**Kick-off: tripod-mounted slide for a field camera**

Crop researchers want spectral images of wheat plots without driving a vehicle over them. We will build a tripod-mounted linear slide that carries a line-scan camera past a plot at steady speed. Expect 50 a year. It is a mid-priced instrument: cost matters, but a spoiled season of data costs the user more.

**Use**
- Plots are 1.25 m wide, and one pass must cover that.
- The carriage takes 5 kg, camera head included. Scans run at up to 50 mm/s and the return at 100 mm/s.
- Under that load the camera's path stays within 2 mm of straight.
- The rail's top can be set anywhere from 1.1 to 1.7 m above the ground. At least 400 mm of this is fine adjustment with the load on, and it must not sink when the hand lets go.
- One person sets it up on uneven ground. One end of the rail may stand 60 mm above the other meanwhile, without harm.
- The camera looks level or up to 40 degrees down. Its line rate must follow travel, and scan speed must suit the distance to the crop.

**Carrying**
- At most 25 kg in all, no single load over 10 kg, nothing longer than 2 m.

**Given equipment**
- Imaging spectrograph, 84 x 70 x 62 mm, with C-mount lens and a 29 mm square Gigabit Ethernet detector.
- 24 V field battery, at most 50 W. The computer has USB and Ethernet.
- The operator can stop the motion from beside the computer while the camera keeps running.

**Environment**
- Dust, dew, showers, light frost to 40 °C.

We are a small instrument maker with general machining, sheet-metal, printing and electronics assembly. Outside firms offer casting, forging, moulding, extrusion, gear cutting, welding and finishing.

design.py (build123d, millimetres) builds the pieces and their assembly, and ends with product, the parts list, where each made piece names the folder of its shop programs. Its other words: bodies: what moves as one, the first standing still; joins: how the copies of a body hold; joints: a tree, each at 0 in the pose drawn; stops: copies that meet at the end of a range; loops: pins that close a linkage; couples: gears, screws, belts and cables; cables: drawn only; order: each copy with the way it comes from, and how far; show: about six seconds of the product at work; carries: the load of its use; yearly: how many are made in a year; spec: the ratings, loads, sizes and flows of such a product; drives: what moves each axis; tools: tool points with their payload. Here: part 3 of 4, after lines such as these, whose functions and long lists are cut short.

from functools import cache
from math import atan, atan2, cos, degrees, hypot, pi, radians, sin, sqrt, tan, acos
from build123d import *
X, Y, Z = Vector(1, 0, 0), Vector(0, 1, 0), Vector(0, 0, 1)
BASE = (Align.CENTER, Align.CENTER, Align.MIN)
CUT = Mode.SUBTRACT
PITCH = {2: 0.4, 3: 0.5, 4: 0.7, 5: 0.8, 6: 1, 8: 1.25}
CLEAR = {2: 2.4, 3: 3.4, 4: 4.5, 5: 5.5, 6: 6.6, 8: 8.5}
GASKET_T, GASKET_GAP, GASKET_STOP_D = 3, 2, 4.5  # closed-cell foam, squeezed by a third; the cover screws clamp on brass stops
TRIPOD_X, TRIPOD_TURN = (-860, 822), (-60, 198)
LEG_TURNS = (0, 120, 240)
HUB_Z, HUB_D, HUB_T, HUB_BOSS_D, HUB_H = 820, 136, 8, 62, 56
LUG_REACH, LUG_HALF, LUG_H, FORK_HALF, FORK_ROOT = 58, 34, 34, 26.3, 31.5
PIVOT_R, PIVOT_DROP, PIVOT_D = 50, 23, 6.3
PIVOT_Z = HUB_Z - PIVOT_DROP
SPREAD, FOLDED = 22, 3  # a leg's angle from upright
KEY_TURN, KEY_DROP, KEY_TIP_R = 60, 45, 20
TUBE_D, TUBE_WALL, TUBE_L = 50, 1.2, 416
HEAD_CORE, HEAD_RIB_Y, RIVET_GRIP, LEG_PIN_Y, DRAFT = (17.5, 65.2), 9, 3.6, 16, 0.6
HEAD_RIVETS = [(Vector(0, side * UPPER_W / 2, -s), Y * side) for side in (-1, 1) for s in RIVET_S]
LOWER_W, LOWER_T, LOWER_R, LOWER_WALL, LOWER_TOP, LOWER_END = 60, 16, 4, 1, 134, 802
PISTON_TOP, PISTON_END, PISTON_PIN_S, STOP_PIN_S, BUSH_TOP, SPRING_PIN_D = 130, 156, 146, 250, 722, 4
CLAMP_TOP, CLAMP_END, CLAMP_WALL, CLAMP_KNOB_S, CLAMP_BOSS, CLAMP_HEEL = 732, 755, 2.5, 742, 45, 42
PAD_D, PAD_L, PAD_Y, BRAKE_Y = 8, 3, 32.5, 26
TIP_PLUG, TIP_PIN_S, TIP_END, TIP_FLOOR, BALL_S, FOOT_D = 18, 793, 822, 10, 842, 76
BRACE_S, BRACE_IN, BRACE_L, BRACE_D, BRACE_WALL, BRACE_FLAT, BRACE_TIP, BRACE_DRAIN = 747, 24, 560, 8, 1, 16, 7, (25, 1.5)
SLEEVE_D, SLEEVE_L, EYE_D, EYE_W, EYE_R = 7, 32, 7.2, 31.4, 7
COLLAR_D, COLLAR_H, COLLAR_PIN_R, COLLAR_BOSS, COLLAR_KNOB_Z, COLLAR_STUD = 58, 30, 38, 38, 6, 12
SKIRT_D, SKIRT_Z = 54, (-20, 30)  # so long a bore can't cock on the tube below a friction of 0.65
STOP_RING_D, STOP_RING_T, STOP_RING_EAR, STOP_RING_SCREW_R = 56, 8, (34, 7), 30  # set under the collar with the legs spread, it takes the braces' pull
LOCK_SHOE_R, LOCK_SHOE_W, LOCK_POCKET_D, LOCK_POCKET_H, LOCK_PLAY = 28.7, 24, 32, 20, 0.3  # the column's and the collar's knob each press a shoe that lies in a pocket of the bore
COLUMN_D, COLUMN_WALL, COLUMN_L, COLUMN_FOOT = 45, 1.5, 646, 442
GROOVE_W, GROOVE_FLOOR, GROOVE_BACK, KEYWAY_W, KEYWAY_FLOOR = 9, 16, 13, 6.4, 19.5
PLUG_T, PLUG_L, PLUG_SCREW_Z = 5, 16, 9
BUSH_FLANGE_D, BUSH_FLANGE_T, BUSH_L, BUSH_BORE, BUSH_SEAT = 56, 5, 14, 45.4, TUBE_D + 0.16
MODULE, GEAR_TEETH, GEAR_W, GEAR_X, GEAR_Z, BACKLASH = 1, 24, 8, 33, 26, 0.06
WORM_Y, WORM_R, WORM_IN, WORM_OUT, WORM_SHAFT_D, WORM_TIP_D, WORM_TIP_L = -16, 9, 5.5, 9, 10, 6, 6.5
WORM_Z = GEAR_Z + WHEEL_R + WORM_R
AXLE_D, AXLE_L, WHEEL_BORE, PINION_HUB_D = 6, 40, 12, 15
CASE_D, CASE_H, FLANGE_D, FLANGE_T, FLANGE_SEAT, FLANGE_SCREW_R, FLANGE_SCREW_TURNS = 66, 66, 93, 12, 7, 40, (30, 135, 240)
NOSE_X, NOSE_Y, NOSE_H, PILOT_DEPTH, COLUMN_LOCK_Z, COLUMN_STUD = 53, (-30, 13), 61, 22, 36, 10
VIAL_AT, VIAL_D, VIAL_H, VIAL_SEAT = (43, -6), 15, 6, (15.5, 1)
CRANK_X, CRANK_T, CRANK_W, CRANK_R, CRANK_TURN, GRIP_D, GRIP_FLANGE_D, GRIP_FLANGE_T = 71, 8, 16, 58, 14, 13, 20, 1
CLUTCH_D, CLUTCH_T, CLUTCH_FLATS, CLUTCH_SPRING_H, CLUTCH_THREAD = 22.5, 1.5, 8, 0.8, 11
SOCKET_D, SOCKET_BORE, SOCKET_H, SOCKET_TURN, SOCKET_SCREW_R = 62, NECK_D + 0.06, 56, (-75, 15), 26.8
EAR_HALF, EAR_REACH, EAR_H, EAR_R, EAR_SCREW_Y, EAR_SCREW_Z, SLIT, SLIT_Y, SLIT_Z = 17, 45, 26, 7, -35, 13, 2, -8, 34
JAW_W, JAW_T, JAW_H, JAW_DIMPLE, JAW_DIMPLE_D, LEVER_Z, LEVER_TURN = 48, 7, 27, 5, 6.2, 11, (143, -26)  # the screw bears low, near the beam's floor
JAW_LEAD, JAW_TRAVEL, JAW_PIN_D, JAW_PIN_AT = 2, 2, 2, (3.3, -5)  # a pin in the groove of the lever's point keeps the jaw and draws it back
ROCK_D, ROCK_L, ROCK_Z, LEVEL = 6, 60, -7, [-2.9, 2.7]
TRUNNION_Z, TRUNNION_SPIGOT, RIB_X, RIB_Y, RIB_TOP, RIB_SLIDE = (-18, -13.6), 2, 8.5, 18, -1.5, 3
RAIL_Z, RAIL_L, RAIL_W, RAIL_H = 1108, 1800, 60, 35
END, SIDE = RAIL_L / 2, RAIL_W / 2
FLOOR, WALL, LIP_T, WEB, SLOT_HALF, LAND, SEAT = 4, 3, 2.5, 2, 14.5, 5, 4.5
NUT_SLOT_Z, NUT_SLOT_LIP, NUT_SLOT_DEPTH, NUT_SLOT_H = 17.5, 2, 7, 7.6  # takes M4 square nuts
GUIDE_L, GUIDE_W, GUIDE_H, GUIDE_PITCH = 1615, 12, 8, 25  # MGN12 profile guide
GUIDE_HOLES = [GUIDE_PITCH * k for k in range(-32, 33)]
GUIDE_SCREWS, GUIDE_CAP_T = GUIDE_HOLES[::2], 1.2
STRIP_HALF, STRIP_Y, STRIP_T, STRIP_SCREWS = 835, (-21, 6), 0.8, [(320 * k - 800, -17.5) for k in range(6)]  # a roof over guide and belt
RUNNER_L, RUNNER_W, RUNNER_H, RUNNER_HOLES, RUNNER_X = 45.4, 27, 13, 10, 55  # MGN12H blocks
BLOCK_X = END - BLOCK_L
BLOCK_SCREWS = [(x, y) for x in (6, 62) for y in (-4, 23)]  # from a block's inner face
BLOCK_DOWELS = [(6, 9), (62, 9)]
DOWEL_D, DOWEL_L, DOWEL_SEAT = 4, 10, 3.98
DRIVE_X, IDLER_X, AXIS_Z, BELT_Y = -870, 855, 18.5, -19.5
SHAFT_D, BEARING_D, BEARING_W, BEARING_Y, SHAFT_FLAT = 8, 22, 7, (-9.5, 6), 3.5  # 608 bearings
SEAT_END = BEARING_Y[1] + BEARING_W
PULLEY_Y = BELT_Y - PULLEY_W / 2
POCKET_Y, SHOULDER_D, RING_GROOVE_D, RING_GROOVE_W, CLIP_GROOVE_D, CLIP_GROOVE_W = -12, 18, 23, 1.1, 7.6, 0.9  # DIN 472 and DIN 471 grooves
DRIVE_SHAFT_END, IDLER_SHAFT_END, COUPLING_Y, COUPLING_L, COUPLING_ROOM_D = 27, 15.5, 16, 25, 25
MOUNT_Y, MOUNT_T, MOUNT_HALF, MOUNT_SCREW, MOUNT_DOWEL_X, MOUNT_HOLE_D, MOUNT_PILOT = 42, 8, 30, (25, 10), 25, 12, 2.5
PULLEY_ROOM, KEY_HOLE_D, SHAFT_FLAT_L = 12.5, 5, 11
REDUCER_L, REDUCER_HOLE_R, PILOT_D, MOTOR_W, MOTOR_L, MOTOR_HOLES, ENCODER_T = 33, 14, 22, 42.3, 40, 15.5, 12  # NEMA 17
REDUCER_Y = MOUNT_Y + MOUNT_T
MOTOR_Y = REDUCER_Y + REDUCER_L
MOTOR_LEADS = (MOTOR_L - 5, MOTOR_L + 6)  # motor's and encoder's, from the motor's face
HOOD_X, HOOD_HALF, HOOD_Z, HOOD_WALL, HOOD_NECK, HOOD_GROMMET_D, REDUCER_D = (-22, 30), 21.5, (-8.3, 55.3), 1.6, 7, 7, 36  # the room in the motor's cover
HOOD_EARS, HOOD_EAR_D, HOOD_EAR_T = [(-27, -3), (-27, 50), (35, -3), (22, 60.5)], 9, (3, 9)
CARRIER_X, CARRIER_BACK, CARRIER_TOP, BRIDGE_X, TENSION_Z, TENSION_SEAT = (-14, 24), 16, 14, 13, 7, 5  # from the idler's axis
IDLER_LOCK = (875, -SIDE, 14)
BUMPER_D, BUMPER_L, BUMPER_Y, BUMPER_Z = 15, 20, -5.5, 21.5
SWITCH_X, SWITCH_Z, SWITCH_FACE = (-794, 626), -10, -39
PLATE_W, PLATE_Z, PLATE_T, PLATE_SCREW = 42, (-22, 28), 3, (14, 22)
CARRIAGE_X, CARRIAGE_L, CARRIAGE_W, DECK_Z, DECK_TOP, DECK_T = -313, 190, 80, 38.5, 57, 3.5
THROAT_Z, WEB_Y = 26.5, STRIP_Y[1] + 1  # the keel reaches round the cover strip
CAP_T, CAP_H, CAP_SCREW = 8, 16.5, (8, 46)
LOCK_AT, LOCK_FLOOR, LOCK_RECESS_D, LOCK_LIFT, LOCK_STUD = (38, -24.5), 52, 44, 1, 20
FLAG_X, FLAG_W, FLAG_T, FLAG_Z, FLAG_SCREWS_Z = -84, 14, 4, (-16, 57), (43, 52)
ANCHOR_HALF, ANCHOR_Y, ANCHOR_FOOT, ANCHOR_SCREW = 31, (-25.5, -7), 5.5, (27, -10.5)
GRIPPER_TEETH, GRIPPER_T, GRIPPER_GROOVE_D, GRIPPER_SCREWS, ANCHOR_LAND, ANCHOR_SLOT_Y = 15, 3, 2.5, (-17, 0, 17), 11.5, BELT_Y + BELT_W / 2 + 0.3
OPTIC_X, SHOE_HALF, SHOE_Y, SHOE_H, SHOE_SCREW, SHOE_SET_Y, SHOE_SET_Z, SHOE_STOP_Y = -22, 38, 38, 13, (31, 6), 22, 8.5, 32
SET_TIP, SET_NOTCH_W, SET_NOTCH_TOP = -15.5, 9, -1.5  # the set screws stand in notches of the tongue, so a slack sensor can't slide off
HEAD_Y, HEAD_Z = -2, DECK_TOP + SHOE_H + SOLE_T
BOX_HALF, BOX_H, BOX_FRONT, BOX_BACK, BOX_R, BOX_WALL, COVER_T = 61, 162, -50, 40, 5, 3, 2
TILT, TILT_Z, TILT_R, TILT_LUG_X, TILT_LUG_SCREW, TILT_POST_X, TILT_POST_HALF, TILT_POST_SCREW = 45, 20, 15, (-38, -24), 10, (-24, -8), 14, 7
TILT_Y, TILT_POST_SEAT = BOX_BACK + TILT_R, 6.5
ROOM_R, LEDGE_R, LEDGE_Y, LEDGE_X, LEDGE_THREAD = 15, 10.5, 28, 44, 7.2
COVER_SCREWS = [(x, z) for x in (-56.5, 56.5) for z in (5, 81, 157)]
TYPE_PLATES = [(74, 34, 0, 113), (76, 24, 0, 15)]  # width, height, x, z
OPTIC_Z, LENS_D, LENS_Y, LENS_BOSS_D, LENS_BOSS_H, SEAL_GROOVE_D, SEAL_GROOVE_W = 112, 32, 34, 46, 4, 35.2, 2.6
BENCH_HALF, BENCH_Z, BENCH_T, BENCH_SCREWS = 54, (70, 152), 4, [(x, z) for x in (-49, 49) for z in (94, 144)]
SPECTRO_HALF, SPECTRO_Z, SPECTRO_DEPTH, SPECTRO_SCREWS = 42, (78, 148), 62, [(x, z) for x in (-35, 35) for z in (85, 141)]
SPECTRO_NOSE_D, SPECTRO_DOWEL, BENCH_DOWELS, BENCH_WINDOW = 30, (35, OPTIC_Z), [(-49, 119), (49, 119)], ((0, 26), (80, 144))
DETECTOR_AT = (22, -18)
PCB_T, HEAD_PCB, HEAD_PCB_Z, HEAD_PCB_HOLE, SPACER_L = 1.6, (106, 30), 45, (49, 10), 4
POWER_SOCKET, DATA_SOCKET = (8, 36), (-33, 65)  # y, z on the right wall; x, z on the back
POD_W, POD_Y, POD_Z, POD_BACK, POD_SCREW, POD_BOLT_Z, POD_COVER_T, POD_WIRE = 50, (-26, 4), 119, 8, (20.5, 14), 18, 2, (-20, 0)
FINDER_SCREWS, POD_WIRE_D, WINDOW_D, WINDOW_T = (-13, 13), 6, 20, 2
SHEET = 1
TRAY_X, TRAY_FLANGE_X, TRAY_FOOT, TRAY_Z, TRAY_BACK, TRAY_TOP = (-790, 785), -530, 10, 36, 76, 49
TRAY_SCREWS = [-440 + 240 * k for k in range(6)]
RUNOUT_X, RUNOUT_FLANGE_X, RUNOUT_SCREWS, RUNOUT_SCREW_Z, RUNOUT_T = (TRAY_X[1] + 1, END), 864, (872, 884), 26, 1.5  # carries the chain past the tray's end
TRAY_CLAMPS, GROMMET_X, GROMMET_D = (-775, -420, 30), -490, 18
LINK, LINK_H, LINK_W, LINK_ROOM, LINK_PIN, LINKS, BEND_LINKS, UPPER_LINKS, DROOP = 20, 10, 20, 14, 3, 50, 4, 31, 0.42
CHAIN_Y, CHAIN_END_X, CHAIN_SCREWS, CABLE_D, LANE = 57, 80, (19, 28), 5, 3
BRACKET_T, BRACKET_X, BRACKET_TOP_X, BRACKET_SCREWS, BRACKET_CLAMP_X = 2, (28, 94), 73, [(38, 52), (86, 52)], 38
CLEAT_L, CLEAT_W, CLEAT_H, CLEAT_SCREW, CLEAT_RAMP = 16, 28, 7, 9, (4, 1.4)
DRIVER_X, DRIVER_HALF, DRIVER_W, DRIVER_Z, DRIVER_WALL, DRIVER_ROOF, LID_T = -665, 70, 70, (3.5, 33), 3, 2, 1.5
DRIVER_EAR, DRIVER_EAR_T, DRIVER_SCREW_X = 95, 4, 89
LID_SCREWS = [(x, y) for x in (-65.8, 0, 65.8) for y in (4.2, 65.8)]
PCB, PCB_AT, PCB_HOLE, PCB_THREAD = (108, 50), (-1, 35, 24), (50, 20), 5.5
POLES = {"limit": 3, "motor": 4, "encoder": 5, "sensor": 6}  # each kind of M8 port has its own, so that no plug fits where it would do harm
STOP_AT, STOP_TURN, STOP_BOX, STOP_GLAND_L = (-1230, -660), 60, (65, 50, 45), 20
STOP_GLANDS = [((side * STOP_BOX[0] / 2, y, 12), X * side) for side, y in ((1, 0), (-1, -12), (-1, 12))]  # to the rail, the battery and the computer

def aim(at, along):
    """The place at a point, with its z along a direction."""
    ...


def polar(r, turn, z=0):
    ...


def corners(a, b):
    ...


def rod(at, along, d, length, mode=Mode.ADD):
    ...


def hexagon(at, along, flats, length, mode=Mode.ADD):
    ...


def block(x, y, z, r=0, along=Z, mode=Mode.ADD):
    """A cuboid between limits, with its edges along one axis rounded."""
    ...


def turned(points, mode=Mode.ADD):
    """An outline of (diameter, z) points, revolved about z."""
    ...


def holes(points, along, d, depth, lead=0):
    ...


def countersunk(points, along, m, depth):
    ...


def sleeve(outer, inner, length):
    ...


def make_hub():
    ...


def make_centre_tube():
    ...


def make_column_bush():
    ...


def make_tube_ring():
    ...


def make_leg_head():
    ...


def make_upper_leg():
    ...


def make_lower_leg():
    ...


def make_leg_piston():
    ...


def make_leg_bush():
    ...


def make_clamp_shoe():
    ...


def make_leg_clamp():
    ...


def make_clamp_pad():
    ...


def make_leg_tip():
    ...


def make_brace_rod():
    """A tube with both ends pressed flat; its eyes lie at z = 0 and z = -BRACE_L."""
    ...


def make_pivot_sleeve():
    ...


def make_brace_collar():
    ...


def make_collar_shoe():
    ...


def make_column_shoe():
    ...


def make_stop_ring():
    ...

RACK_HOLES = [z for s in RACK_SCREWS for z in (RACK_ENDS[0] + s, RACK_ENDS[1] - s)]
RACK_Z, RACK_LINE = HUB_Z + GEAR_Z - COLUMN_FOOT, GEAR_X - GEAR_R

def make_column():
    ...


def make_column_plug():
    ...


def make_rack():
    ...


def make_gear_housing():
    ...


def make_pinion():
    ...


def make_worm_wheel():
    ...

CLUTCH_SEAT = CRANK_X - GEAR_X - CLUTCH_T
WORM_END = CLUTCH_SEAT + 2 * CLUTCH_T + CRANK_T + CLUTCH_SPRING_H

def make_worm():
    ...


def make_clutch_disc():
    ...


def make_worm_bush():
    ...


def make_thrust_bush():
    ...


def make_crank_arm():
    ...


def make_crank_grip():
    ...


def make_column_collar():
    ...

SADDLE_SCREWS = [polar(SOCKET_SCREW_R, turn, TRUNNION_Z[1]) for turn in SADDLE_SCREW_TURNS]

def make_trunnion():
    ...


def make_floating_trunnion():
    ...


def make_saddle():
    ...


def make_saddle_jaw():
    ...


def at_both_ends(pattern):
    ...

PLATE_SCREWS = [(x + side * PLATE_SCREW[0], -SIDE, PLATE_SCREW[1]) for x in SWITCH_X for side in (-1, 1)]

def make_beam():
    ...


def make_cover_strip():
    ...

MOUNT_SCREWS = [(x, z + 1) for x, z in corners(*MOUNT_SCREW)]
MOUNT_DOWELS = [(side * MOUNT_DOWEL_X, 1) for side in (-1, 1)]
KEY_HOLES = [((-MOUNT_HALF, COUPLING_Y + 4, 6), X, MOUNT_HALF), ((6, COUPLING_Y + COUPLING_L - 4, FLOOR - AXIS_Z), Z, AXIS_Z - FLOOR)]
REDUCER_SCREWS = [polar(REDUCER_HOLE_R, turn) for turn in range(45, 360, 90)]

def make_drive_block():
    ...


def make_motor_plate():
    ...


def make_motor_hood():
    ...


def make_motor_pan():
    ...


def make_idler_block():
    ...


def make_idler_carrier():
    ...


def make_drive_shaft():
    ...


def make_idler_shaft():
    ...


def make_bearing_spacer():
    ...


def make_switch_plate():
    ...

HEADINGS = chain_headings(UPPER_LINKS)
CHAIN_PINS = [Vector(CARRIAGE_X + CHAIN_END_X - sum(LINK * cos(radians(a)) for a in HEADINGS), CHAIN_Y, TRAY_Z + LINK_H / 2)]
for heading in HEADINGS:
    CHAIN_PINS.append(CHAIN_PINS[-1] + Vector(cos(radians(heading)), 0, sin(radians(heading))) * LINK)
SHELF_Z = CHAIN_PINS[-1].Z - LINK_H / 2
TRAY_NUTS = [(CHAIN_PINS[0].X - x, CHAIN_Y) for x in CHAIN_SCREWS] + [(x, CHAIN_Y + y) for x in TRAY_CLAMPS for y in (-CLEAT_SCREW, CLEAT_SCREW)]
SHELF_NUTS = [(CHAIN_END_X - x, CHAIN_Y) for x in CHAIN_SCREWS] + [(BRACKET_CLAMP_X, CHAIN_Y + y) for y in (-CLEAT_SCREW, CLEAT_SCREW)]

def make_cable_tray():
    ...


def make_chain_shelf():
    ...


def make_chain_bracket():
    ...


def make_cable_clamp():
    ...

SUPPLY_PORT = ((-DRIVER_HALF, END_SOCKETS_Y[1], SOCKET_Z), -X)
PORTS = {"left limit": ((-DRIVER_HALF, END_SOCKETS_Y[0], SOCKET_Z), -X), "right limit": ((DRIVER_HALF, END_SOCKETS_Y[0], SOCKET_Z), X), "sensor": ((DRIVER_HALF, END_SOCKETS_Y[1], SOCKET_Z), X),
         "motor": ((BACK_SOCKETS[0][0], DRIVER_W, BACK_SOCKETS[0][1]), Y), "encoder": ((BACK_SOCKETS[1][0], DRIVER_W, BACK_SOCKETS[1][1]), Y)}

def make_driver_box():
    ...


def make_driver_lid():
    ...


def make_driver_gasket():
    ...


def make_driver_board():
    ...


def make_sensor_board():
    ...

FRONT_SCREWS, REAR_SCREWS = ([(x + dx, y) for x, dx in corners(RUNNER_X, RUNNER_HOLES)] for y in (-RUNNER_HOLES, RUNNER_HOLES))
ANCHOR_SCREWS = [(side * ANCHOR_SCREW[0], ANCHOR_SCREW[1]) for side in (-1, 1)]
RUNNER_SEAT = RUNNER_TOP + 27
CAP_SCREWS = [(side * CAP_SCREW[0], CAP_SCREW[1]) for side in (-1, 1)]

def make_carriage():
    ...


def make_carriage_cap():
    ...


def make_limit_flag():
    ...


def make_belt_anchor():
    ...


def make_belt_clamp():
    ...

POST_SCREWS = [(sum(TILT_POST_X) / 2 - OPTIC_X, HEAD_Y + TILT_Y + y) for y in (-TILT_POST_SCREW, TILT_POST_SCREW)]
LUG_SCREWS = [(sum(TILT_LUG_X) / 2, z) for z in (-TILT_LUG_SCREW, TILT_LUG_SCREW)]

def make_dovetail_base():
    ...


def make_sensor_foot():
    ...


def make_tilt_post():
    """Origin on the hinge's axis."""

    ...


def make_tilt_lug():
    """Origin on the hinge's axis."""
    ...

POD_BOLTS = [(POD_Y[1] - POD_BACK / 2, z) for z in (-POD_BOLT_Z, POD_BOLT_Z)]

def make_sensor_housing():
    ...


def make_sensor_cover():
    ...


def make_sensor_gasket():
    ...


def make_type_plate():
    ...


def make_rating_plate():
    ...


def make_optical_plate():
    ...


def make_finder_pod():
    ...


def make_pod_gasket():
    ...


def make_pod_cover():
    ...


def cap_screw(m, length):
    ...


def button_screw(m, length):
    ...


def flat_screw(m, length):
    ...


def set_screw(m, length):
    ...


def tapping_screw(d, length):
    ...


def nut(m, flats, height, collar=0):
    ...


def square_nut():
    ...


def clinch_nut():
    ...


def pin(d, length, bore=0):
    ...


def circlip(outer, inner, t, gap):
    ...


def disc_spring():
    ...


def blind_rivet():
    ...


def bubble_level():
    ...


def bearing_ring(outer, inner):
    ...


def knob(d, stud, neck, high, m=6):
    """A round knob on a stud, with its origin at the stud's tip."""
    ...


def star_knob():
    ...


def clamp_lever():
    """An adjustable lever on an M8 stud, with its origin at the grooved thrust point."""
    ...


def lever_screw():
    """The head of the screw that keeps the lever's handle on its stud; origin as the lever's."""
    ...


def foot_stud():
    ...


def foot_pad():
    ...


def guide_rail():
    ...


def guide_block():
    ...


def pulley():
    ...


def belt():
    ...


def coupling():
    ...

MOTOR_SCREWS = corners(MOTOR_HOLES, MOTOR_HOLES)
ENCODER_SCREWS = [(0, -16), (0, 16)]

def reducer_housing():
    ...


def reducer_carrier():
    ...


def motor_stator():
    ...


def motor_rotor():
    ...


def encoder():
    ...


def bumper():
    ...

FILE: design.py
@cache
def proximity_switch():
    with BuildPart() as piece:
        turned([(0, 0), (10.5, 0), (10.5, 1), (12, 1), (12, 40), (7, 45), (0, 45)])
    return piece.part


@cache
def panel_socket(m, poles):
    """A keyed round socket of IEC 61076-2, with its origin on the wall's outside."""
    with BuildPart() as piece:
        rod((0, 0, -7), Z, m, 17)
        hexagon((0, 0, 0), Z, m + 3, 3)
        holes([(0, 0, 10)], -Z, m - 2.5, 6)
        block((m / 2 - 1.6, m / 2 - 1), (-0.4, 0.4), (4, 10))
        with Locations((0, 0, 4)), PolarLocations(0.21 * m, poles, 180 / poles):
            Cylinder(0.4, 5, align=BASE)
    return piece.part


@cache
def cable_plug(m, angled=False):
    """Its coupling nut screws onto the socket; origin as the socket's."""
    top = 19 + m / 2 if angled else 4 * m + 6
    with BuildPart() as piece:
        turned([(m, 4), (m + 3, 4), (m + 3, 12), (m + 2, 12), (m + 2, top - (1 if angled else 10)), (m - 1, top), (0, top), (0, 10), (m, 10)])
        if angled:
            rod((0, 0, 18), X, 4 + m / 2, 22)
    return piece.part


@cache
def stop_button():
    with BuildPart() as piece:
        turned([(0, 0), (24, 0), (24, 6), (16, 6), (16, 14), (36, 14), (36, 20), (26, 25), (0, 25)])
    return piece.part


@cache
def stop_box():
    length, width, height = STOP_BOX
    with BuildPart() as piece:
        block((-length / 2, length / 2), (-width / 2, width / 2), (0, height), 4)
        chamfer(piece.edges().group_by(Axis.Z)[-1], 1)
        holes([(x, y, height) for x, y in corners(length / 2 - 6, width / 2 - 6)], -Z, 6, 3)
        for at, out in STOP_GLANDS:
            hexagon(at, out, 15, 4)
            rod(at, out, 14, STOP_GLAND_L)
    return piece.part


@cache
def flat_plug(length, width, height, nose):
    """A plug that lies on the floor, with its cable entering at x = 0."""
    with BuildPart() as piece:
        block((0, length), (-width / 2, width / 2), (0, height), 1.5, X)
        block((length, length + nose), (2 - width / 2, width / 2 - 2), (2, height - 2))
    return piece.part


@cache
def blanking_plug():
    with BuildPart() as piece:
        turned([(0, -5), (KEY_HOLE_D - 1, -5), (KEY_HOLE_D, -4), (KEY_HOLE_D, 0), (8, 0), (7, 1), (0, 1)])
    return piece.part


@cache
def p_clip(d):
    eye = (-5, 1 + d / 2, 7.5 + d / 2)
    with BuildPart() as piece:
        block((-5, 5), (0, 1), (-5, eye[2]))
        rod(eye, X, d + 2, 10)
        holes([eye], X, d, 10)
        holes([(0, 0, 0)], Y, 4.3, 1)
    return piece.part


@cache
def grommet(hole, bore, wall):
    with BuildPart() as piece:
        turned([(bore, 1), (hole + 3, 1), (hole + 3, 0), (hole, 0), (hole, -wall), (hole + 3, -wall), (hole + 3, -wall - 1), (bore, -wall - 1)])
    return piece.part

@cache
def chain_link(pins=True, eyes=True):
    """Pins at x = 0, eyes at x = LINK; an end link has a screw tab in place of one of them."""
    half, room, out = LINK_H / 2, LINK_ROOM / 2, LINK_W / 2
    split = (room + out) / 2
    with BuildPart() as piece:
        block((half + 0.3, LINK - half - 0.3), (-out, out), (-half, half))
        block((0, LINK), (-room, room), (1.5 - half, half - 1.5), mode=CUT)
        for side in (-1, 1):
            if pins:
                block((-half, LINK / 2 + 2), (side * room, side * (split - 0.1)), (-half, half), half - 0.01, Y)
                rod((0, side * room, 0), Y * side, LINK_PIN, out - room)
            if eyes:
                block((LINK / 2 - 2, LINK + half), (side * (split + 0.1), side * out), (-half, half), half - 0.01, Y)
                holes([(LINK, side * room, 0)], Y * side, LINK_PIN + 0.2, out - room)
        if not pins:
            block((LINK - CHAIN_SCREWS[1] - 5, LINK / 2), (-out, out), (-half, 2 - half))
            countersunk([(LINK - x, 0, 2 - half) for x in CHAIN_SCREWS], -Z, 3, 2)
        if not eyes:
            block((LINK / 2, CHAIN_SCREWS[1] + 5), (-out, out), (half - 2, half))
            countersunk([(x, 0, half - 2) for x in CHAIN_SCREWS], Z, 3, 2)
    return piece.part


SPECTRO_Y = LEDGE_Y - BENCH_T
C_MOUNT, C_PITCH = 25.4, 0.794  # 1 inch, 32 turns an inch


@cache
def spectrograph():
    with BuildPart() as piece:
        block((-SPECTRO_HALF, SPECTRO_HALF), (SPECTRO_Y - SPECTRO_DEPTH, SPECTRO_Y), SPECTRO_Z, 3, Y)
        rod((OPTIC_X, SPECTRO_Y, OPTIC_Z), Y, SPECTRO_NOSE_D, LENS_Y - SPECTRO_Y)
        holes([(OPTIC_X, LENS_Y, OPTIC_Z)], -Y, C_MOUNT, 17.5)
        block((OPTIC_X - 0.25, OPTIC_X + 0.25), (0, LENS_Y), (OPTIC_Z - 5, OPTIC_Z + 5), mode=CUT)  # the slit stands square to the travel
        holes([(*DETECTOR_AT, SPECTRO_Z[0])], Z, C_MOUNT, 8)
        holes([(x, SPECTRO_Y, z) for x, z in SPECTRO_SCREWS], -Y, 4, 8)
        holes([(SPECTRO_DOWEL[0], SPECTRO_Y, SPECTRO_DOWEL[1])], -Y, DOWEL_D + 0.02, 7)
    return piece.part


@cache
def detector():
    with BuildPart() as piece:
        turned([(20, 4), (C_MOUNT, 4), (C_MOUNT, 0), (28, 0), (28, -10), (20, -10)])
        block((-14.5, 14.5), (-14.5, 14.5), (-40, -10), 2)
        rod((7, 0, -40), -Z, 8, 5)  # supply and trigger
        block((-13, -1), (-6, 6), (-45, -40))  # data
    return piece.part


@cache
def lens():
    with BuildPart() as piece:
        turned([(0, -4), (C_MOUNT, -4), (C_MOUNT, 0), (LENS_D - 2, 0), (LENS_D, 2), (LENS_D, 16), (36, 16), (36, 24), (34, 24), (34, 28), (36, 28), (36, 46), (31, 46), (27, 40), (0, 42)])
    return piece.part


@cache
def range_finder():
    with BuildPart() as piece:
        block((-10, 10), (-12, 0), (-10, 10), 2, Y)
        block((-4, 4), (-2, 0), (-16, 16), 2, Y)
        holes([(0, 0, z) for z in FINDER_SCREWS], -Y, CLEAR[2], 2)
        holes([(x, 0, 0) for x in (-4, 4)], -Y, 7, 1)
    return piece.part


@cache
def o_ring(bore, cord):
    with BuildPart() as piece:
        Torus((bore + cord) / 2, cord / 2)
    return piece.part


# ---------------------------------------------------------------- places


def each(frames, *places):
    return [frame * place for frame in frames for place in places]


def brace_pose(angle):
    """Height of the collar's pins and the braces' lean, with the legs at this angle."""
    a = radians(angle)
    reach = PIVOT_R + BRACE_S * sin(a) - BRACE_IN * cos(a) - COLLAR_PIN_R
    rise = sqrt(BRACE_L**2 - reach**2)
    return PIVOT_Z - BRACE_S * cos(a) - BRACE_IN * sin(a) + rise, degrees(atan2(reach, rise))


COLLAR_Z, BRACE_LEAN = brace_pose(SPREAD)
ALONG_Y = Rot(-90, 0, 0)  # z along +y, x kept
TRIPODS = [Pos(x, 0, 0) * Rot(0, 0, turn) for x, turn in zip(TRIPOD_X, TRIPOD_TURN)]
HUBS = each(TRIPODS, Pos(0, 0, HUB_Z))
SPOKES = each(TRIPODS, *[Rot(0, 0, turn) for turn in LEG_TURNS])
LEGS = each(SPOKES, Pos(PIVOT_R, 0, PIVOT_Z) * Rot(0, -SPREAD, 0))
FEET = each(LEGS, Pos(0, 0, -BALL_S))
COLLARS = each(TRIPODS, Pos(0, 0, COLLAR_Z))
COLLAR_KNOBS = each(COLLARS, aim(polar(LOCK_SHOE_R, KEY_TURN, COLLAR_KNOB_Z), polar(1, KEY_TURN)))
STOP_RINGS = each(COLLARS, Pos(0, 0, SKIRT_Z[0] - STOP_RING_T) * Rot(0, 0, LEG_TURNS[2]))
BRACES = each(SPOKES, Pos(COLLAR_PIN_R, 0, COLLAR_Z) * Rot(0, -BRACE_LEAN, 0))
BRACE_EYES = each(BRACES, Pos(0, 0, 0), Pos(0, 0, -BRACE_L))
BRACE_HALF = SLEEVE_L / 2 + 2 * BRACE_WALL
COLUMNS = each(TRIPODS, Pos(0, 0, COLUMN_FOOT))
PINIONS = each(HUBS, Pos(GEAR_X, 0, GEAR_Z) * ALONG_Y)
WORMS = each(HUBS, Plane((GEAR_X, WORM_Y, WORM_Z), Z, X).location)
CRANKS = each(WORMS, Pos(0, 0, CLUTCH_SEAT + CLUTCH_T) * Rot(0, 0, CRANK_TURN))
GRIPS = each(CRANKS, Pos(-CRANK_R, 0, CRANK_T + GRIP_FLANGE_T))
SADDLES = [Pos(x, 0, RAIL_Z) for x in TRIPOD_X]
ROCKERS = each(SADDLES, Pos(0, 0, ROCK_Z))
SOCKET_FOOT = TRUNNION_Z[0] - SOCKET_H
SOCKETS = [at * Pos(0, 0, SOCKET_FOOT) * Rot(0, 0, turn) for at, turn in zip(SADDLES, SOCKET_TURN)]
LEVERS = [at * Pos(0, JAW_DIMPLE - JAW_T - SIDE, LEVER_Z) * Rot(90, 0, 0) * Rot(0, 0, turn) for at, turn in zip(SADDLES, LEVER_TURN)]

RAIL = Pos(0, 0, RAIL_Z)
DRIVE, IDLER = (RAIL * Pos(x, 0, AXIS_Z) for x in (DRIVE_X, IDLER_X))
SHAFTS = each([DRIVE, IDLER * Rot(0, 180, 0)], ALONG_Y)  # each flat faces the belt's way out, where a driver reaches the pulley's screw
REDUCER, MOTOR, ENCODER = (SHAFTS[0] * Pos(0, 0, y) for y in (REDUCER_Y, MOTOR_Y, MOTOR_Y + MOTOR_L))
SUPPLY_CLIP = DRIVE * Pos(MOUNT_SCREWS[1][0], REDUCER_Y, MOUNT_SCREWS[1][1])
TIE = Plane((-941, -52, 790), (1, 0, 0.2), (-0.2, 0.2, 1)).location
SWITCHES = [RAIL * Pos(x, 0, SWITCH_Z) * ALONG_Y for x in SWITCH_X]
DRIVER = RAIL * Pos(DRIVER_X, SIDE, 0)
DRIVER_PCB = DRIVER * Pos(PCB_AT) * Rot(180, 0, 0)
STOP = Pos(*STOP_AT, 0) * Rot(0, 0, STOP_TURN)
SLOT_NUTS = [DRIVER_X - DRIVER_SCREW_X, DRIVER_X + DRIVER_SCREW_X, *TRAY_SCREWS]
CARRIAGE = RAIL * Pos(CARRIAGE_X, 0, 0)
CAPS = [CARRIAGE * Rot(0, 0, turn) * Pos(CARRIAGE_L / 2, 0, 0) for turn in (180, 0)]
SHOE = CARRIAGE * Pos(OPTIC_X, 0, DECK_TOP)
HEAD = CARRIAGE * Pos(0, HEAD_Y, HEAD_Z)
HINGE = HEAD * Pos(0, TILT_Y, TILT_Z)
COVER = HEAD * Pos(0, BOX_FRONT - GASKET_GAP, 0)
SENSOR_PCB = HEAD * Pos(0, LEDGE_Y - SPACER_L, HEAD_PCB_Z) * Rot(90, 0, 0)
DETECTOR = HEAD * Pos(*DETECTOR_AT, SPECTRO_Z[0])
POD = HEAD * Pos(BOX_HALF + POD_W / 2, 0, POD_Z)
POD_COVER = POD * Pos(0, POD_Y[0] - GASKET_GAP, 0)
FINDER = POD * Pos(0, POD_Y[1] - POD_BACK, 0)
CHAIN = [RAIL * Pos(at) * Rot(0, -heading, 0) for at, heading in zip(CHAIN_PINS, HEADINGS + [180])]
CLEATS = [RAIL * Pos(x, CHAIN_Y, TRAY_Z) for x in TRAY_CLAMPS] + [CARRIAGE * Pos(BRACKET_CLAMP_X, CHAIN_Y, SHELF_Z)]
SUPPLY = DRIVER * aim(*SUPPLY_PORT)
JACKS = {name: DRIVER * (Pos(at) * ALONG_Y * Rot(0, 0, 180) if out is Y else aim(at, out)) for name, (at, out) in PORTS.items()}
JACKS["power"] = HEAD * Plane((BOX_HALF, *POWER_SOCKET), Y, X).location
JACKS["data"] = HEAD * Pos(DATA_SOCKET[0], BOX_BACK, DATA_SOCKET[1]) * ALONG_Y
BATTERY_PLUG, BUS_PLUG, NETWORK_PLUG = each([STOP], *[Pos(-130, y, 0) * Rot(0, 0, 180) for y in (-20, 20, 50)])  # to battery and computer


if __name__ == "__main__":
    assembly = Compound(children=[
        *[at * make_hub() for at in HUBS],  # Hub
        *[at * make_centre_tube() for at in each(HUBS, Pos(0, 0, -BUSH_L))],  # Centre tube
        *[at * make_tube_ring() for at in each(HUBS, Pos(0, 0, -BUSH_L - TUBE_L))],  # Tube ring
        *[at * make_column_bush() for at in each(HUBS, Pos(0, 0, 0), Pos(0, 0, CASE_H))],  # Column bush
        *[at * set_screw(6, 16) for at in each(HUBS, aim(polar(KEY_TIP_R + 16, KEY_TURN, -KEY_DROP), polar(1, KEY_TURN)))],  # Key screw
        *[at * nut(6, 10, 3) for at in each(HUBS, aim(polar(HUB_BOSS_D / 2, KEY_TURN, -KEY_DROP), polar(1, KEY_TURN)))],  # Key lock nut
        *[at * set_screw(6, 6) for at in each(HUBS, *[aim(polar(TUBE_D / 2 + 6, KEY_TURN + t, -KEY_DROP), polar(1, KEY_TURN + t)) for t in LEG_TURNS[1:]])],  # Tube screw
        *[at * make_gear_housing() for at in HUBS],  # Gear housing
        *[at * cap_screw(5, 12) for at in each(HUBS, *[Pos(polar(FLANGE_SCREW_R, t, FLANGE_T - FLANGE_SEAT)) for t in FLANGE_SCREW_TURNS])],  # Housing screw
        *[at * bubble_level() for at in each(HUBS, Pos(*VIAL_AT, NOSE_H - VIAL_SEAT[1]))],  # Bubble level
        *[at * pin(AXLE_D, AXLE_L) for at in each(PINIONS, Pos(0, 0, (sum(NOSE_Y) - AXLE_L) / 2))],  # Gear axle
        *[at * make_pinion() for at in PINIONS],  # Pinion
        *[at * make_worm_wheel() for at in each(PINIONS, Pos(0, 0, WORM_Y))],  # Worm wheel
        *[at * make_worm() for at in WORMS],  # Worm
        *[at * make_worm_bush() for at in each(WORMS, Pos(0, 0, NOSE_X - GEAR_X))],  # Worm bush
        *[at * make_thrust_bush() for at in each(WORMS, Pos(0, 0, -WORM_IN))],  # Thrust bush
        *[at * make_crank_arm() for at in CRANKS],  # Crank arm
        *[at * make_clutch_disc() for at in each(WORMS, Pos(0, 0, CLUTCH_SEAT), Pos(0, 0, CLUTCH_SEAT + CLUTCH_T + CRANK_T))],  # Clutch disc
        *[at * disc_spring() for at in each(WORMS, Pos(0, 0, WORM_END - CLUTCH_SPRING_H))],  # Disc spring
        *[at * sleeve(15, 5.3, 1) for at in each(WORMS, Pos(0, 0, WORM_END))],  # Crank washer
        *[at * button_screw(5, 10) for at in each(WORMS, Pos(0, 0, WORM_END + 1))],  # Crank screw
        *[at * sleeve(GRIP_FLANGE_D, 4.3, GRIP_FLANGE_T) for at in each(GRIPS, Pos(0, 0, -GRIP_FLANGE_T))],  # Grip flange
        *[at * make_crank_grip() for at in each(GRIPS, Pos(0, 0, (SLEEVE_L - EYE_W) / 2))],  # Crank grip
        *[at * sleeve(9, 4.3, 0.8) for at in each(GRIPS, Pos(0, 0, SLEEVE_L))],  # Grip washer
        *[at * button_screw(4, 40) for at in each(GRIPS, Pos(0, 0, SLEEVE_L + 0.8))],  # Grip screw
        *[at * make_column_shoe() for at in each(HUBS, Pos(0, 0, COLUMN_LOCK_Z) * Rot(0, 0, -90))],  # Column shoe
        *[at * knob(22, COLUMN_STUD, 2, 10, 8) for at in each(HUBS, aim((0, -LOCK_SHOE_R, COLUMN_LOCK_Z), -Y))],  # Column lock knob
        *[at * make_column() for at in COLUMNS],  # Column
        *[at * make_column_plug() for at in COLUMNS],  # Column plug
        *[at * tapping_screw(2.9, 9.5) for at in each(COLUMNS, aim((GROOVE_FLOOR, 0, PLUG_SCREW_Z), X))],  # Plug screw
        *[at * make_rack() for at in each(COLUMNS, Pos(0, 0, RACK_Z))],  # Rack
        *[at * flat_screw(3, 10) for at in each(COLUMNS, *[aim((RACK_LINE + MODULE, 0, RACK_Z + z), X) for z in RACK_HOLES])],  # Rack screw
        *[at * make_leg_head() for at in LEGS],  # Leg head
        *[at * cap_screw(6, 80) for at in each(LEGS, aim((0, -LUG_HALF, 0), -Y))],  # Leg bolt
        *[at * sleeve(12, 6.4, 1.6) for at in each(LEGS, aim((0, LUG_HALF, 0), Y))],  # Leg washer
        *[at * nut(6, 10, 5.2, 1.8) for at in each(LEGS, aim((0, LUG_HALF + 1.6, 0), Y))],  # Leg nut
        *[at * make_upper_leg() for at in LEGS],  # Upper leg
        *[at * blind_rivet() for at in each(LEGS, *[aim(*rivet) for rivet in HEAD_RIVETS])],  # Head rivet
        *[at * make_leg_bush() for at in LEGS],  # Leg bush
        *[at * make_clamp_shoe() for at in LEGS],  # Clamp shoe
        *[at * make_leg_clamp() for at in LEGS],  # Leg clamp
        *[at * button_screw(4, 10) for at in each(LEGS, aim((0, -CLAMP_HEEL, -CLAMP_KNOB_S), -Y))],  # Leg clamp screw
        *[at * make_clamp_pad() for at in each(LEGS, aim((0, PAD_Y + PAD_L, -CLAMP_KNOB_S), -Y))],  # Clamp pad
        *[at * knob(36, 16, 10, 14) for at in each(LEGS, aim((0, PAD_Y + PAD_L, -CLAMP_KNOB_S), Y))],  # Leg knob
        *[at * make_lower_leg() for at in LEGS],  # Lower leg
        *[at * make_leg_piston() for at in LEGS],  # Leg piston
        *[at * pin(SPRING_PIN_D, 20, 2.4) for at in each(LEGS, *[aim((-10, 0, -s), X) for s in (PISTON_PIN_S, STOP_PIN_S)])],  # Leg pin
        *[at * make_leg_tip() for at in LEGS],  # Leg tip
        *[at * pin(SPRING_PIN_D, LOWER_T, 2.4) for at in each(LEGS, *[aim((-LOWER_T / 2, y, -TIP_PIN_S), X) for y in (-LEG_PIN_Y, LEG_PIN_Y)])],  # Tip pin
        *[at * sleeve(12, 8.4, TIP_FLOOR) for at in each(LEGS, Pos(0, 0, -TIP_END))],  # Foot spacer
        *[at * nut(8, 13, 6.8) for at in each(LEGS, Pos(0, 0, TIP_FLOOR - TIP_END) * Rot(0, 0, 30))],  # Foot nut
        *[at * foot_stud() for at in FEET],  # Foot stud
        *[at * foot_pad() for at in each(FEET, Rot(0, SPREAD, 0))],  # Foot pad
        *[at * make_brace_collar() for at in COLLARS],  # Brace collar
        *[at * make_collar_shoe() for at in each(COLLARS, Pos(0, 0, COLLAR_KNOB_Z) * Rot(0, 0, KEY_TURN))],  # Collar shoe
        *[at * knob(44, COLLAR_STUD, 9, 14) for at in COLLAR_KNOBS],  # Collar knob
        *[at * make_stop_ring() for at in STOP_RINGS],  # Stop ring
        *[at * cap_screw(3, 16) for at in each(STOP_RINGS, aim((STOP_RING_SCREW_R, STOP_RING_EAR[1], STOP_RING_T / 2), Y))],  # Stop ring screw
        *[at * make_brace_rod() for at in each(BRACES, Pos(0, BRACE_WALL - BRACE_HALF, 0), Pos(0, BRACE_HALF - BRACE_WALL, 0))],  # Brace rod
        *[at * make_pivot_sleeve() for at in each(BRACE_EYES, aim((0, -SLEEVE_L / 2, 0), Y)) + GRIPS],  # Pivot sleeve
        *[at * cap_screw(4, 45) for at in each(BRACE_EYES, aim((0, -BRACE_HALF, 0), -Y))],  # Brace bolt
        *[at * nut(4, 7, 3.2, 1.8) for at in each(BRACE_EYES, aim((0, BRACE_HALF, 0), Y))],  # Brace nut
        *[at * make_column_collar() for at in SOCKETS],  # Column collar
        *[at * star_knob() for at in each(SOCKETS, aim((EAR_HALF, EAR_SCREW_Y, EAR_SCREW_Z), X))],  # Star knob
        SADDLES[0] * make_trunnion(),  # Trunnion
        SADDLES[1] * make_floating_trunnion(),  # Floating trunnion
        *[at * make_saddle() for at in SADDLES],  # Saddle
        *[at * pin(ROCK_D, ROCK_L) for at in each(ROCKERS, aim((0, -ROCK_L / 2, 0), Y))],  # Saddle pin
        *[at * cap_screw(4, 12) for at in each(SADDLES, *[Pos(p) for p in SADDLE_SCREWS])],  # Saddle screw
        *[at * make_saddle_jaw() for at in each(SADDLES, Pos(0, -SIDE, 0))],  # Saddle jaw
        *[at * pin(JAW_PIN_D, 24, 1.2) for at in each(SADDLES, Pos(0, -SIDE, 0) * Pos(*JAW_PIN_AT, 2))],  # Jaw pin
        *[at * clamp_lever() for at in LEVERS],  # Clamp lever
        *[at * lever_screw() for at in LEVERS],  # Lever screw
        RAIL * make_beam(),  # Beam
        RAIL * Pos(0, 0, SEAT) * guide_rail(),  # Guide rail
        *[RAIL * Pos(x, 0, SEAT + GUIDE_H - 4.5) * cap_screw(3, 8) for x in GUIDE_SCREWS],  # Guide screw
        *[RAIL * aim((x, 0, SEAT + GUIDE_H), -Z) * sleeve(6, 0, GUIDE_CAP_T) for x in GUIDE_HOLES],  # Guide cap
        RAIL * Pos(0, 0, RAIL_H) * make_cover_strip(),  # Cover strip
        *[RAIL * Pos(x, y, RAIL_H + STRIP_T) * button_screw(3, 4) for x, y in STRIP_SCREWS],  # Cover strip screw
        DRIVE * make_drive_block(),  # Drive block
        IDLER * make_idler_block(),  # Idler block
        IDLER * make_idler_carrier(),  # Idler carrier
        *[RAIL * aim((END - TENSION_SEAT, BELT_Y, AXIS_Z + z), X) * cap_screw(4, 25) for z in (-TENSION_Z, TENSION_Z)],  # Tension screw
        RAIL * Pos(IDLER_LOCK) * aim((0, WALL + 0.2 - 4, 0), -Y) * set_screw(4, 4),  # Idler lock screw
        *[RAIL * aim(at, -Z) * flat_screw(5, 12) for at in at_both_ends(BLOCK_SCREWS)],  # Block screw
        *[RAIL * Pos(at) * Pos(0, 0, 0.5) * pin(DOWEL_D, DOWEL_L) for at in at_both_ends(BLOCK_DOWELS)],  # Dowel
        *[DRIVE * aim((x, MOUNT_Y - DOWEL_L / 2, z), Y) * pin(DOWEL_D, DOWEL_L) for x, z in MOUNT_DOWELS],  # Dowel
        *[SHOE * Pos(at) * pin(DOWEL_D, DOWEL_L) for at in ((-12, 0, -6), (12, 0, -6), (0, SHOE_STOP_Y, 0.5))],  # Dowel
        *[HEAD * aim((x, SPECTRO_Y, z), Y) * pin(DOWEL_D, DOWEL_L) for x, z in BENCH_DOWELS],  # Dowel
        HEAD * aim((SPECTRO_DOWEL[0], LEDGE_Y, SPECTRO_DOWEL[1]), -Y) * pin(DOWEL_D, DOWEL_L),  # Dowel
        *[RAIL * aim((side * BLOCK_X, BUMPER_Y, BUMPER_Z), X * -side) * bumper() for side in (-1, 1)],  # Bumper
        SHAFTS[0] * make_drive_shaft(),  # Drive shaft
        SHAFTS[1] * make_idler_shaft(),  # Idler shaft
        *[at * bearing_ring(BEARING_D, 12.6) for at in each(SHAFTS, *[Pos(0, 0, y) for y in BEARING_Y])],  # Bearing outer ring
        *[at * bearing_ring(12.5, SHAFT_D) for at in each(SHAFTS, *[Pos(0, 0, y) for y in BEARING_Y])],  # Bearing inner ring
        *[at * make_bearing_spacer() for at in each(SHAFTS, Pos(0, 0, BEARING_Y[0] + BEARING_W))],  # Bearing spacer
        *[at * circlip(RING_GROOVE_D, 18.5, 1, 5) for at in each(SHAFTS, Pos(0, 0, BEARING_Y[0] - 1))],  # Bore circlip
        *[at * circlip(11, CLIP_GROOVE_D, 0.8, 1.5) for at in each(SHAFTS, Pos(0, 0, SEAT_END + 0.05))],  # Shaft circlip
        *[at * pulley() for at in each(SHAFTS, Pos(0, 0, PULLEY_Y))],  # Pulley
        *[at * set_screw(4, 4) for at in each(SHAFTS, aim((SHAFT_FLAT + 4, 0, BELT_Y), X))],  # Pulley screw
        RAIL * Pos((DRIVE_X + IDLER_X) / 2, BELT_Y, AXIS_Z) * belt(),  # Belt
        SHAFTS[0] * Pos(0, 0, COUPLING_Y) * coupling(),  # Coupling
        DRIVE * aim(KEY_HOLES[0][0], -X) * blanking_plug(),  # Blanking plug
        DRIVE * Pos(0, MOUNT_Y, 0) * make_motor_plate(),  # Motor plate
        SUPPLY_CLIP * p_clip(7),  # Supply clip
        *[DRIVE * aim((x, REDUCER_Y + ((x, z) == MOUNT_SCREWS[1]), z), Y) * cap_screw(4, 16) for x, z in MOUNT_SCREWS],  # Motor plate screw
        REDUCER * reducer_housing(),  # Reducer housing
        REDUCER * reducer_carrier(),  # Reducer carrier
        MOTOR * Pos(0, 0, -16) * sleeve(8, 5, 11),  # Reducer sun
        *[REDUCER * aim(at + Z * (3.5 - MOUNT_T), -Z) * cap_screw(3, 10) for at in REDUCER_SCREWS],  # Reducer screw
        MOTOR * motor_stator(),  # Motor stator
        MOTOR * motor_rotor(),  # Motor rotor
        *[MOTOR * aim((x, y, -5), -Z) * cap_screw(3, 8) for x, y in MOTOR_SCREWS],  # Motor screw
        ENCODER * encoder(),  # Encoder
        ENCODER * Pos(0, 0, 3) * sleeve(22, 5, 4),  # Encoder disc
        *[ENCODER * Pos(x, y, ENCODER_T) * cap_screw(3, 16) for x, y in ENCODER_SCREWS],  # Encoder screw
        MOTOR * make_motor_hood(),  # Motor hood
        MOTOR * make_motor_pan(),  # Motor pan
        *[MOTOR * aim((x, HOOD_EAR_T[0], z), Y) * tapping_screw(2.9, 9.5) for x, z in HOOD_EARS],  # Hood screw
        MOTOR * Pos(0, 0, HOOD_Z[0] - HOOD_NECK / 2) * o_ring(REDUCER_D, 2),  # Hood seal
        *[MOTOR * aim((HOOD_X[1] + HOOD_WALL, 0, z), X) * grommet(HOOD_GROMMET_D, CABLE_D, HOOD_WALL) for z in MOTOR_LEADS],  # Hood grommet
        *[RAIL * Pos(x, -SIDE, 0) * make_switch_plate() for x in SWITCH_X],  # Switch plate
        *[RAIL * aim(Vector(at) - Y * PLATE_T, -Y) * button_screw(3, 6) for at in PLATE_SCREWS],  # Switch plate screw
        *[at * proximity_switch() for at in each(SWITCHES, Pos(0, 0, SWITCH_FACE))],  # Proximity sensor
        *[at * nut(12, 17, 4) for at in each(SWITCHES, Pos(0, 0, -SIDE - PLATE_T - 4), Pos(0, 0, -SIDE))],  # Proximity nut
        *[RAIL * Pos(x, SIDE - NUT_SLOT_LIP, NUT_SLOT_Z) * Rot(90, 0, 0) * square_nut() for x in SLOT_NUTS],  # Slot nut
        DRIVER * make_driver_box(),  # Driver box
        *[DRIVER * aim((x, DRIVER_EAR_T, NUT_SLOT_Z), Y) * cap_screw(4, 10) for x in (-DRIVER_SCREW_X, DRIVER_SCREW_X)],  # Driver box screw
        DRIVER_PCB * make_driver_board(),  # Driver board
        *[DRIVER_PCB * Pos(x, y, PCB_T) * cap_screw(3, 6) for x, y in corners(*PCB_HOLE)],  # Driver board screw
        DRIVER * Pos(0, 0, LID_T) * make_driver_gasket(),  # Driver gasket
        *[DRIVER * Pos(x, y, LID_T) * sleeve(GASKET_STOP_D, 3.2, GASKET_GAP) for x, y in LID_SCREWS],  # Gasket stop
        DRIVER * make_driver_lid(),  # Driver lid
        *[DRIVER * aim((x, y, 0), -Z) * button_screw(3, 8) for x, y in LID_SCREWS],  # Lid screw
        STOP * stop_box(),  # Stop box
        STOP * Pos(0, 0, STOP_BOX[2]) * stop_button(),  # Stop button

        BATTERY_PLUG * flat_plug(24, 18, 10, 8),  # Battery plug
        BUS_PLUG * flat_plug(36, 16, 8.5, 12),  # Bus adapter
        NETWORK_PLUG * flat_plug(22, 15.7, 12, 14),  # Network plug
        SUPPLY * panel_socket(12, 8),  # Supply socket
        SUPPLY * Pos(0, 0, -DRIVER_WALL - 3) * nut(12, 15, 3),  # Supply socket nut
        SUPPLY * cable_plug(12),  # M12 plug
        *[JACKS[name] * panel_socket(8, POLES["limit"]) for name in ("left limit", "right limit")],  # M8 socket
        JACKS["motor"] * panel_socket(8, POLES["motor"]),  # Motor socket
        JACKS["encoder"] * panel_socket(8, POLES["encoder"]),  # Encoder socket
        *[JACKS[name] * panel_socket(8, POLES["sensor"]) for name in ("sensor", "power")],  # Sensor socket
        JACKS["data"] * panel_socket(12, 8),  # Data socket
        JACKS["data"] * Pos(0, 0, -BOX_WALL - 3) * nut(12, 15, 3),  # Data socket nut
        *[JACKS[name] * cable_plug(8) for name in ("left limit", "right limit")],  # M8 plug
        JACKS["motor"] * cable_plug(8, True),  # M8 angled plug
        JACKS["encoder"] * cable_plug(8, True),  # Encoder plug
        JACKS["sensor"] * cable_plug(8),  # Sensor plug
        JACKS["power"] * cable_plug(8, True),  # Sensor angled plug
        JACKS["data"] * cable_plug(12, True),  # Data plug
        RAIL * make_cable_tray(),  # Cable tray
        *[RAIL * Pos(x, SIDE + SHEET, NUT_SLOT_Z) * p_clip(4) for x in TRAY_SCREWS[:-1]],  # P clip
        RAIL * aim((TRAY_SCREWS[-1], SIDE + SHEET, NUT_SLOT_Z), Y) * sleeve(9, 4.3, 0.8),  # Tray washer
        *[RAIL * aim((x, SIDE + SHEET + (1 if x in TRAY_SCREWS[:-1] else 0.8), NUT_SLOT_Z), Y) * button_screw(4, 8) for x in TRAY_SCREWS],  # Tray screw
        RAIL * Pos(GROMMET_X, CHAIN_Y, TRAY_Z) * grommet(GROMMET_D, 14, SHEET),  # Grommet
        RAIL * make_chain_shelf(),  # Chain shelf
        *[RAIL * aim((x, SIDE + RUNOUT_T, RUNOUT_SCREW_Z), Y) * button_screw(3, 6) for x in RUNOUT_SCREWS],  # Chain shelf screw
        *[RAIL * aim((x, y, TRAY_Z - SHEET), -Z) * clinch_nut() for x, y in TRAY_NUTS],  # Clinch nut
        *[CARRIAGE * aim((x, y, SHELF_Z - BRACKET_T), -Z) * clinch_nut() for x, y in SHELF_NUTS],  # Clinch nut
        *[at * make_cable_clamp() for at in CLEATS],  # Cable clamp
        *[at * flat_screw(3, 12) for at in each(CLEATS, *[Pos(0, y, CLEAT_H) for y in (-CLEAT_SCREW, CLEAT_SCREW)])],  # Cable clamp screw
        CHAIN[0] * Pos(-LINK, 0, 0) * chain_link(pins=False),  # Chain fixed end
        *[at * chain_link() for at in CHAIN[:-1]],  # Chain link
        CHAIN[-1] * chain_link(eyes=False),  # Chain moving end
        *[RAIL * Pos(x, y, TRAY_Z + 2) * flat_screw(3, 6) for x, y in TRAY_NUTS[:2]],  # Chain screw
        *[CARRIAGE * Pos(x, y, SHELF_Z + 2) * flat_screw(3, 6) for x, y in SHELF_NUTS[:2]],  # Chain screw
        CARRIAGE * make_chain_bracket(),  # Chain bracket
        *[CARRIAGE * aim((x, CARRIAGE_W / 2 + BRACKET_T, z), Y) * button_screw(4, 10) for x, z in BRACKET_SCREWS],  # Bracket screw
        CARRIAGE * make_carriage(),  # Carriage
        *[CARRIAGE * Pos(x, 0, SEAT) * guide_block() for x in (-RUNNER_X, RUNNER_X)],  # Guide block
        *[CARRIAGE * Pos(x, y, RUNNER_SEAT) * cap_screw(3, 30) for x, y in REAR_SCREWS],  # Carriage screw
        *[CARRIAGE * Pos(x, y, THROAT_Z) * cap_screw(3, 12) for x, y in FRONT_SCREWS],  # Keel screw
        *[CARRIAGE * Pos(x, y, THROAT_Z) * cap_screw(3, 16) for x, y in ANCHOR_SCREWS],  # Belt anchor screw
        CARRIAGE * make_belt_anchor(),  # Belt anchor
        CARRIAGE * make_belt_clamp(),  # Belt clamp
        *[CARRIAGE * Pos(x, ANCHOR_SCREW[1], ANCHOR_LAND + GRIPPER_T) * button_screw(3, 8) for x in GRIPPER_SCREWS],  # Belt clamp screw
        *[at * make_carriage_cap() for at in CAPS],  # Carriage cap
        *[at * cap_screw(3, 10) for at in each(CAPS, *[aim((CAP_T / 2, y, z), X) for y, z in CAP_SCREWS])],  # Carriage cap screw
        CARRIAGE * Pos(FLAG_X, -CARRIAGE_W / 2, 0) * make_limit_flag(),  # Limit flag
        *[CARRIAGE * aim((FLAG_X, -CARRIAGE_W / 2 - FLAG_T, z), -Y) * button_screw(3, 10) for z in FLAG_SCREWS_Z],  # Flag screw
        CARRIAGE * Pos(*LOCK_AT, RAIL_H + LOCK_LIFT) * knob(34, LOCK_STUD, 0, 11),  # Transport lock knob
        SHOE * make_dovetail_base(),  # Dovetail base
        *[SHOE * Pos(x, y, SHOE_H - 5.5) * cap_screw(5, 16) for x, y in corners(*SHOE_SCREW)],  # Dovetail base screw
        *[SHOE * aim((SET_TIP - 20, y, SHOE_SET_Z), -X) * set_screw(4, 20) for y in (-SHOE_SET_Y, SHOE_SET_Y)],  # Dovetail set screw
        SHOE * Pos(0, 0, SHOE_H) * make_sensor_foot(),  # Sensor foot
        *[SHOE * aim((x, y, SHOE_H + TILT_POST_SEAT), -Z) * cap_screw(5, 12) for x, y in POST_SCREWS],  # Sensor foot screw
        HINGE * make_tilt_post(),  # Tilt post
        HINGE * make_tilt_lug(),  # Tilt lug
        *[HINGE * aim((x, -TILT_R - BOX_WALL, z), -Y) * cap_screw(5, 12) for x, z in LUG_SCREWS],  # Tilt lug screw
        HINGE * aim((TILT_LUG_X[0], 0, 0), -X) * sleeve(16, 8.4, 1.6),  # Tilt washer
        HINGE * aim((TILT_LUG_X[0] - 1.6, 0, 0), -X) * star_knob(),  # Star knob
        HEAD * make_sensor_housing(),  # Sensor housing
        HEAD * Pos(0, BOX_FRONT, 0) * make_sensor_gasket(),  # Sensor gasket
        *[COVER * aim((x, 0, z), Y) * sleeve(GASKET_STOP_D, 3.2, GASKET_GAP) for x, z in COVER_SCREWS],  # Gasket stop
        COVER * make_sensor_cover(),  # Sensor cover
        *[COVER * aim((x, -COVER_T, z), -Y) * button_screw(3, 10) for x, z in COVER_SCREWS],  # Cover screw
        COVER * Pos(TYPE_PLATES[0][2], -COVER_T, TYPE_PLATES[0][3]) * make_type_plate(),  # Type plate
        COVER * Pos(TYPE_PLATES[1][2], -COVER_T, TYPE_PLATES[1][3]) * make_rating_plate(),  # Rating plate
        HEAD * Pos(0, LEDGE_Y, 0) * make_optical_plate(),  # Optical plate
        *[HEAD * aim((x, SPECTRO_Y, z), -Y) * cap_screw(4, 10) for x, z in BENCH_SCREWS],  # Optical plate screw
        *[HEAD * aim((x, LEDGE_Y, z), Y) * cap_screw(4, 10) for x, z in SPECTRO_SCREWS],  # Optical plate screw
        HEAD * spectrograph(),  # Spectrograph
        DETECTOR * detector(),  # Detector
        HEAD * aim((OPTIC_X, LENS_Y, OPTIC_Z), Y) * lens(),  # Lens
        HEAD * aim((OPTIC_X, BOX_BACK, OPTIC_Z), Y) * o_ring(LENS_D, 2),  # Lens seal
        SENSOR_PCB * make_sensor_board(),  # Sensor board
        *[SENSOR_PCB * Pos(x, y, -SPACER_L) * sleeve(6, 3.2, SPACER_L) for x, y in corners(*HEAD_PCB_HOLE)],  # Board spacer
        *[SENSOR_PCB * Pos(x, y, PCB_T) * cap_screw(3, 12) for x, y in corners(*HEAD_PCB_HOLE)],  # Sensor board screw
        POD * make_finder_pod(),  # Finder pod
        *[POD * aim((1, y, z), X) * cap_screw(3, 30) for y, z in POD_BOLTS],  # Pod screw
        POD * aim((-POD_W / 2 - BOX_WALL, *POD_WIRE), X) * sleeve(POD_WIRE_D + 1, 2, 12),  # Cable bush
        POD * Pos(0, POD_Y[0], 0) * make_pod_gasket(),  # Pod gasket
        *[POD_COVER * aim((x, 0, z), Y) * sleeve(GASKET_STOP_D, 3.2, GASKET_GAP) for x, z in corners(*POD_SCREW)],  # Gasket stop
        POD_COVER * make_pod_cover(),  # Pod cover
        *[POD_COVER * aim((x, -POD_COVER_T, z), -Y) * button_screw(3, 8) for x, z in corners(*POD_SCREW)],  # Pod cover screw
        FINDER * range_finder(),  # Range finder
        *[FINDER * aim((0, -2, z), -Y) * cap_screw(2, 6) for z in FINDER_SCREWS],  # Finder screw
        POD * aim((0, POD_Y[1], 0), -Y) * sleeve(WINDOW_D, 0, WINDOW_T),  # Pod window
    ])


# ---------------------------------------------------------------- product

AL, PROFILE, AL_SHEET, ACETAL = "aluminium 6061-T6", "aluminium 6063-T6", "aluminium 5052-H32", "acetal (POM)"
BLACK, SILVER, OLIVE, STEEL = "#1b1c1e anodised aluminium", "aluminium", "#33372b paint", "stainless steel"


def made(material, finish, *names):
    return {name: {"folder": name.lower().replace(" ", "_"), "material": material, "finish": finish} for name in names}


def bought(name, material, finish, grams, *threads, **more):
    return {"bought": name, "material": material, "finish": finish, "grams": grams, **({"threads": list(threads)} if threads else {}), **more}


def thread(male, d, at, along, length, pitch=None):
    return {"male": male, "d": d, "pitch": pitch or PITCH[d], "from": list(Vector(at)), "to": list(Vector(at) + along * length)}


def bought_socket(m, kind):
    return bought(f"sealed panel socket M{m}, {kind}", "brass", "chrome", {8: 6, 12: 12}[m], thread(True, m, (0, 0, 0), -Z, 7, {8: 0.5, 12: 1}[m]), thread(True, m, (0, 0, 3), Z, 7, 1))


def bought_plug(m, kind):
    return bought(f"cable plug M{m}, {kind}", "PA6", "black plastic", {8: 6, 12: 14}[m], thread(False, m, (0, 0, 4), Z, 6, 1))


def spot(frame, *at):
    return [round(v, 3) for v in (frame * Pos(*at) if at else frame).position]


def way(frame, along):
    return [round(v, 6) for v in (frame * Pos(along)).position - frame.position]


def copies(name, count=1, group=0):
    """The names of one group of a piece's copies, where each group has so many."""
    return [f"{name}-{group * count + k + 1}" for k in range(count)]


def one_each(group, *names):
    return [f"{name}-{group + 1}" for name in names]


def put(names, along=None, travel=0, frame=Location(), **more):
    step = {"put": [names] if isinstance(names, str) else names, **more}
    return step if along is None else {**step, "from": way(frame, along), "travel": travel}


STEPPER, GEARBOX, GUIDE = "stepper motor NEMA 17, 1.8 deg, 0.4 N m, 1.5 A", "sealed planetary gearbox 36 mm 5:1 for NEMA 17", f"linear guide MGN12H, stainless, {GUIDE_L} long"
ENERGY_CHAIN, SWIVEL_FOOT, SHAFT_ENCODER = "energy chain 7 x 14, pitch 20, R25", "swivel foot 76 x M8", "optical encoder 1000 lines 5 V"
LEVER, STOP_STATION = "adjustable clamping lever, steel stud M8x20 with grooved thrust point", "sealed emergency stop switch in its box, latching, normally closed, 24 V 3 A, three glands"
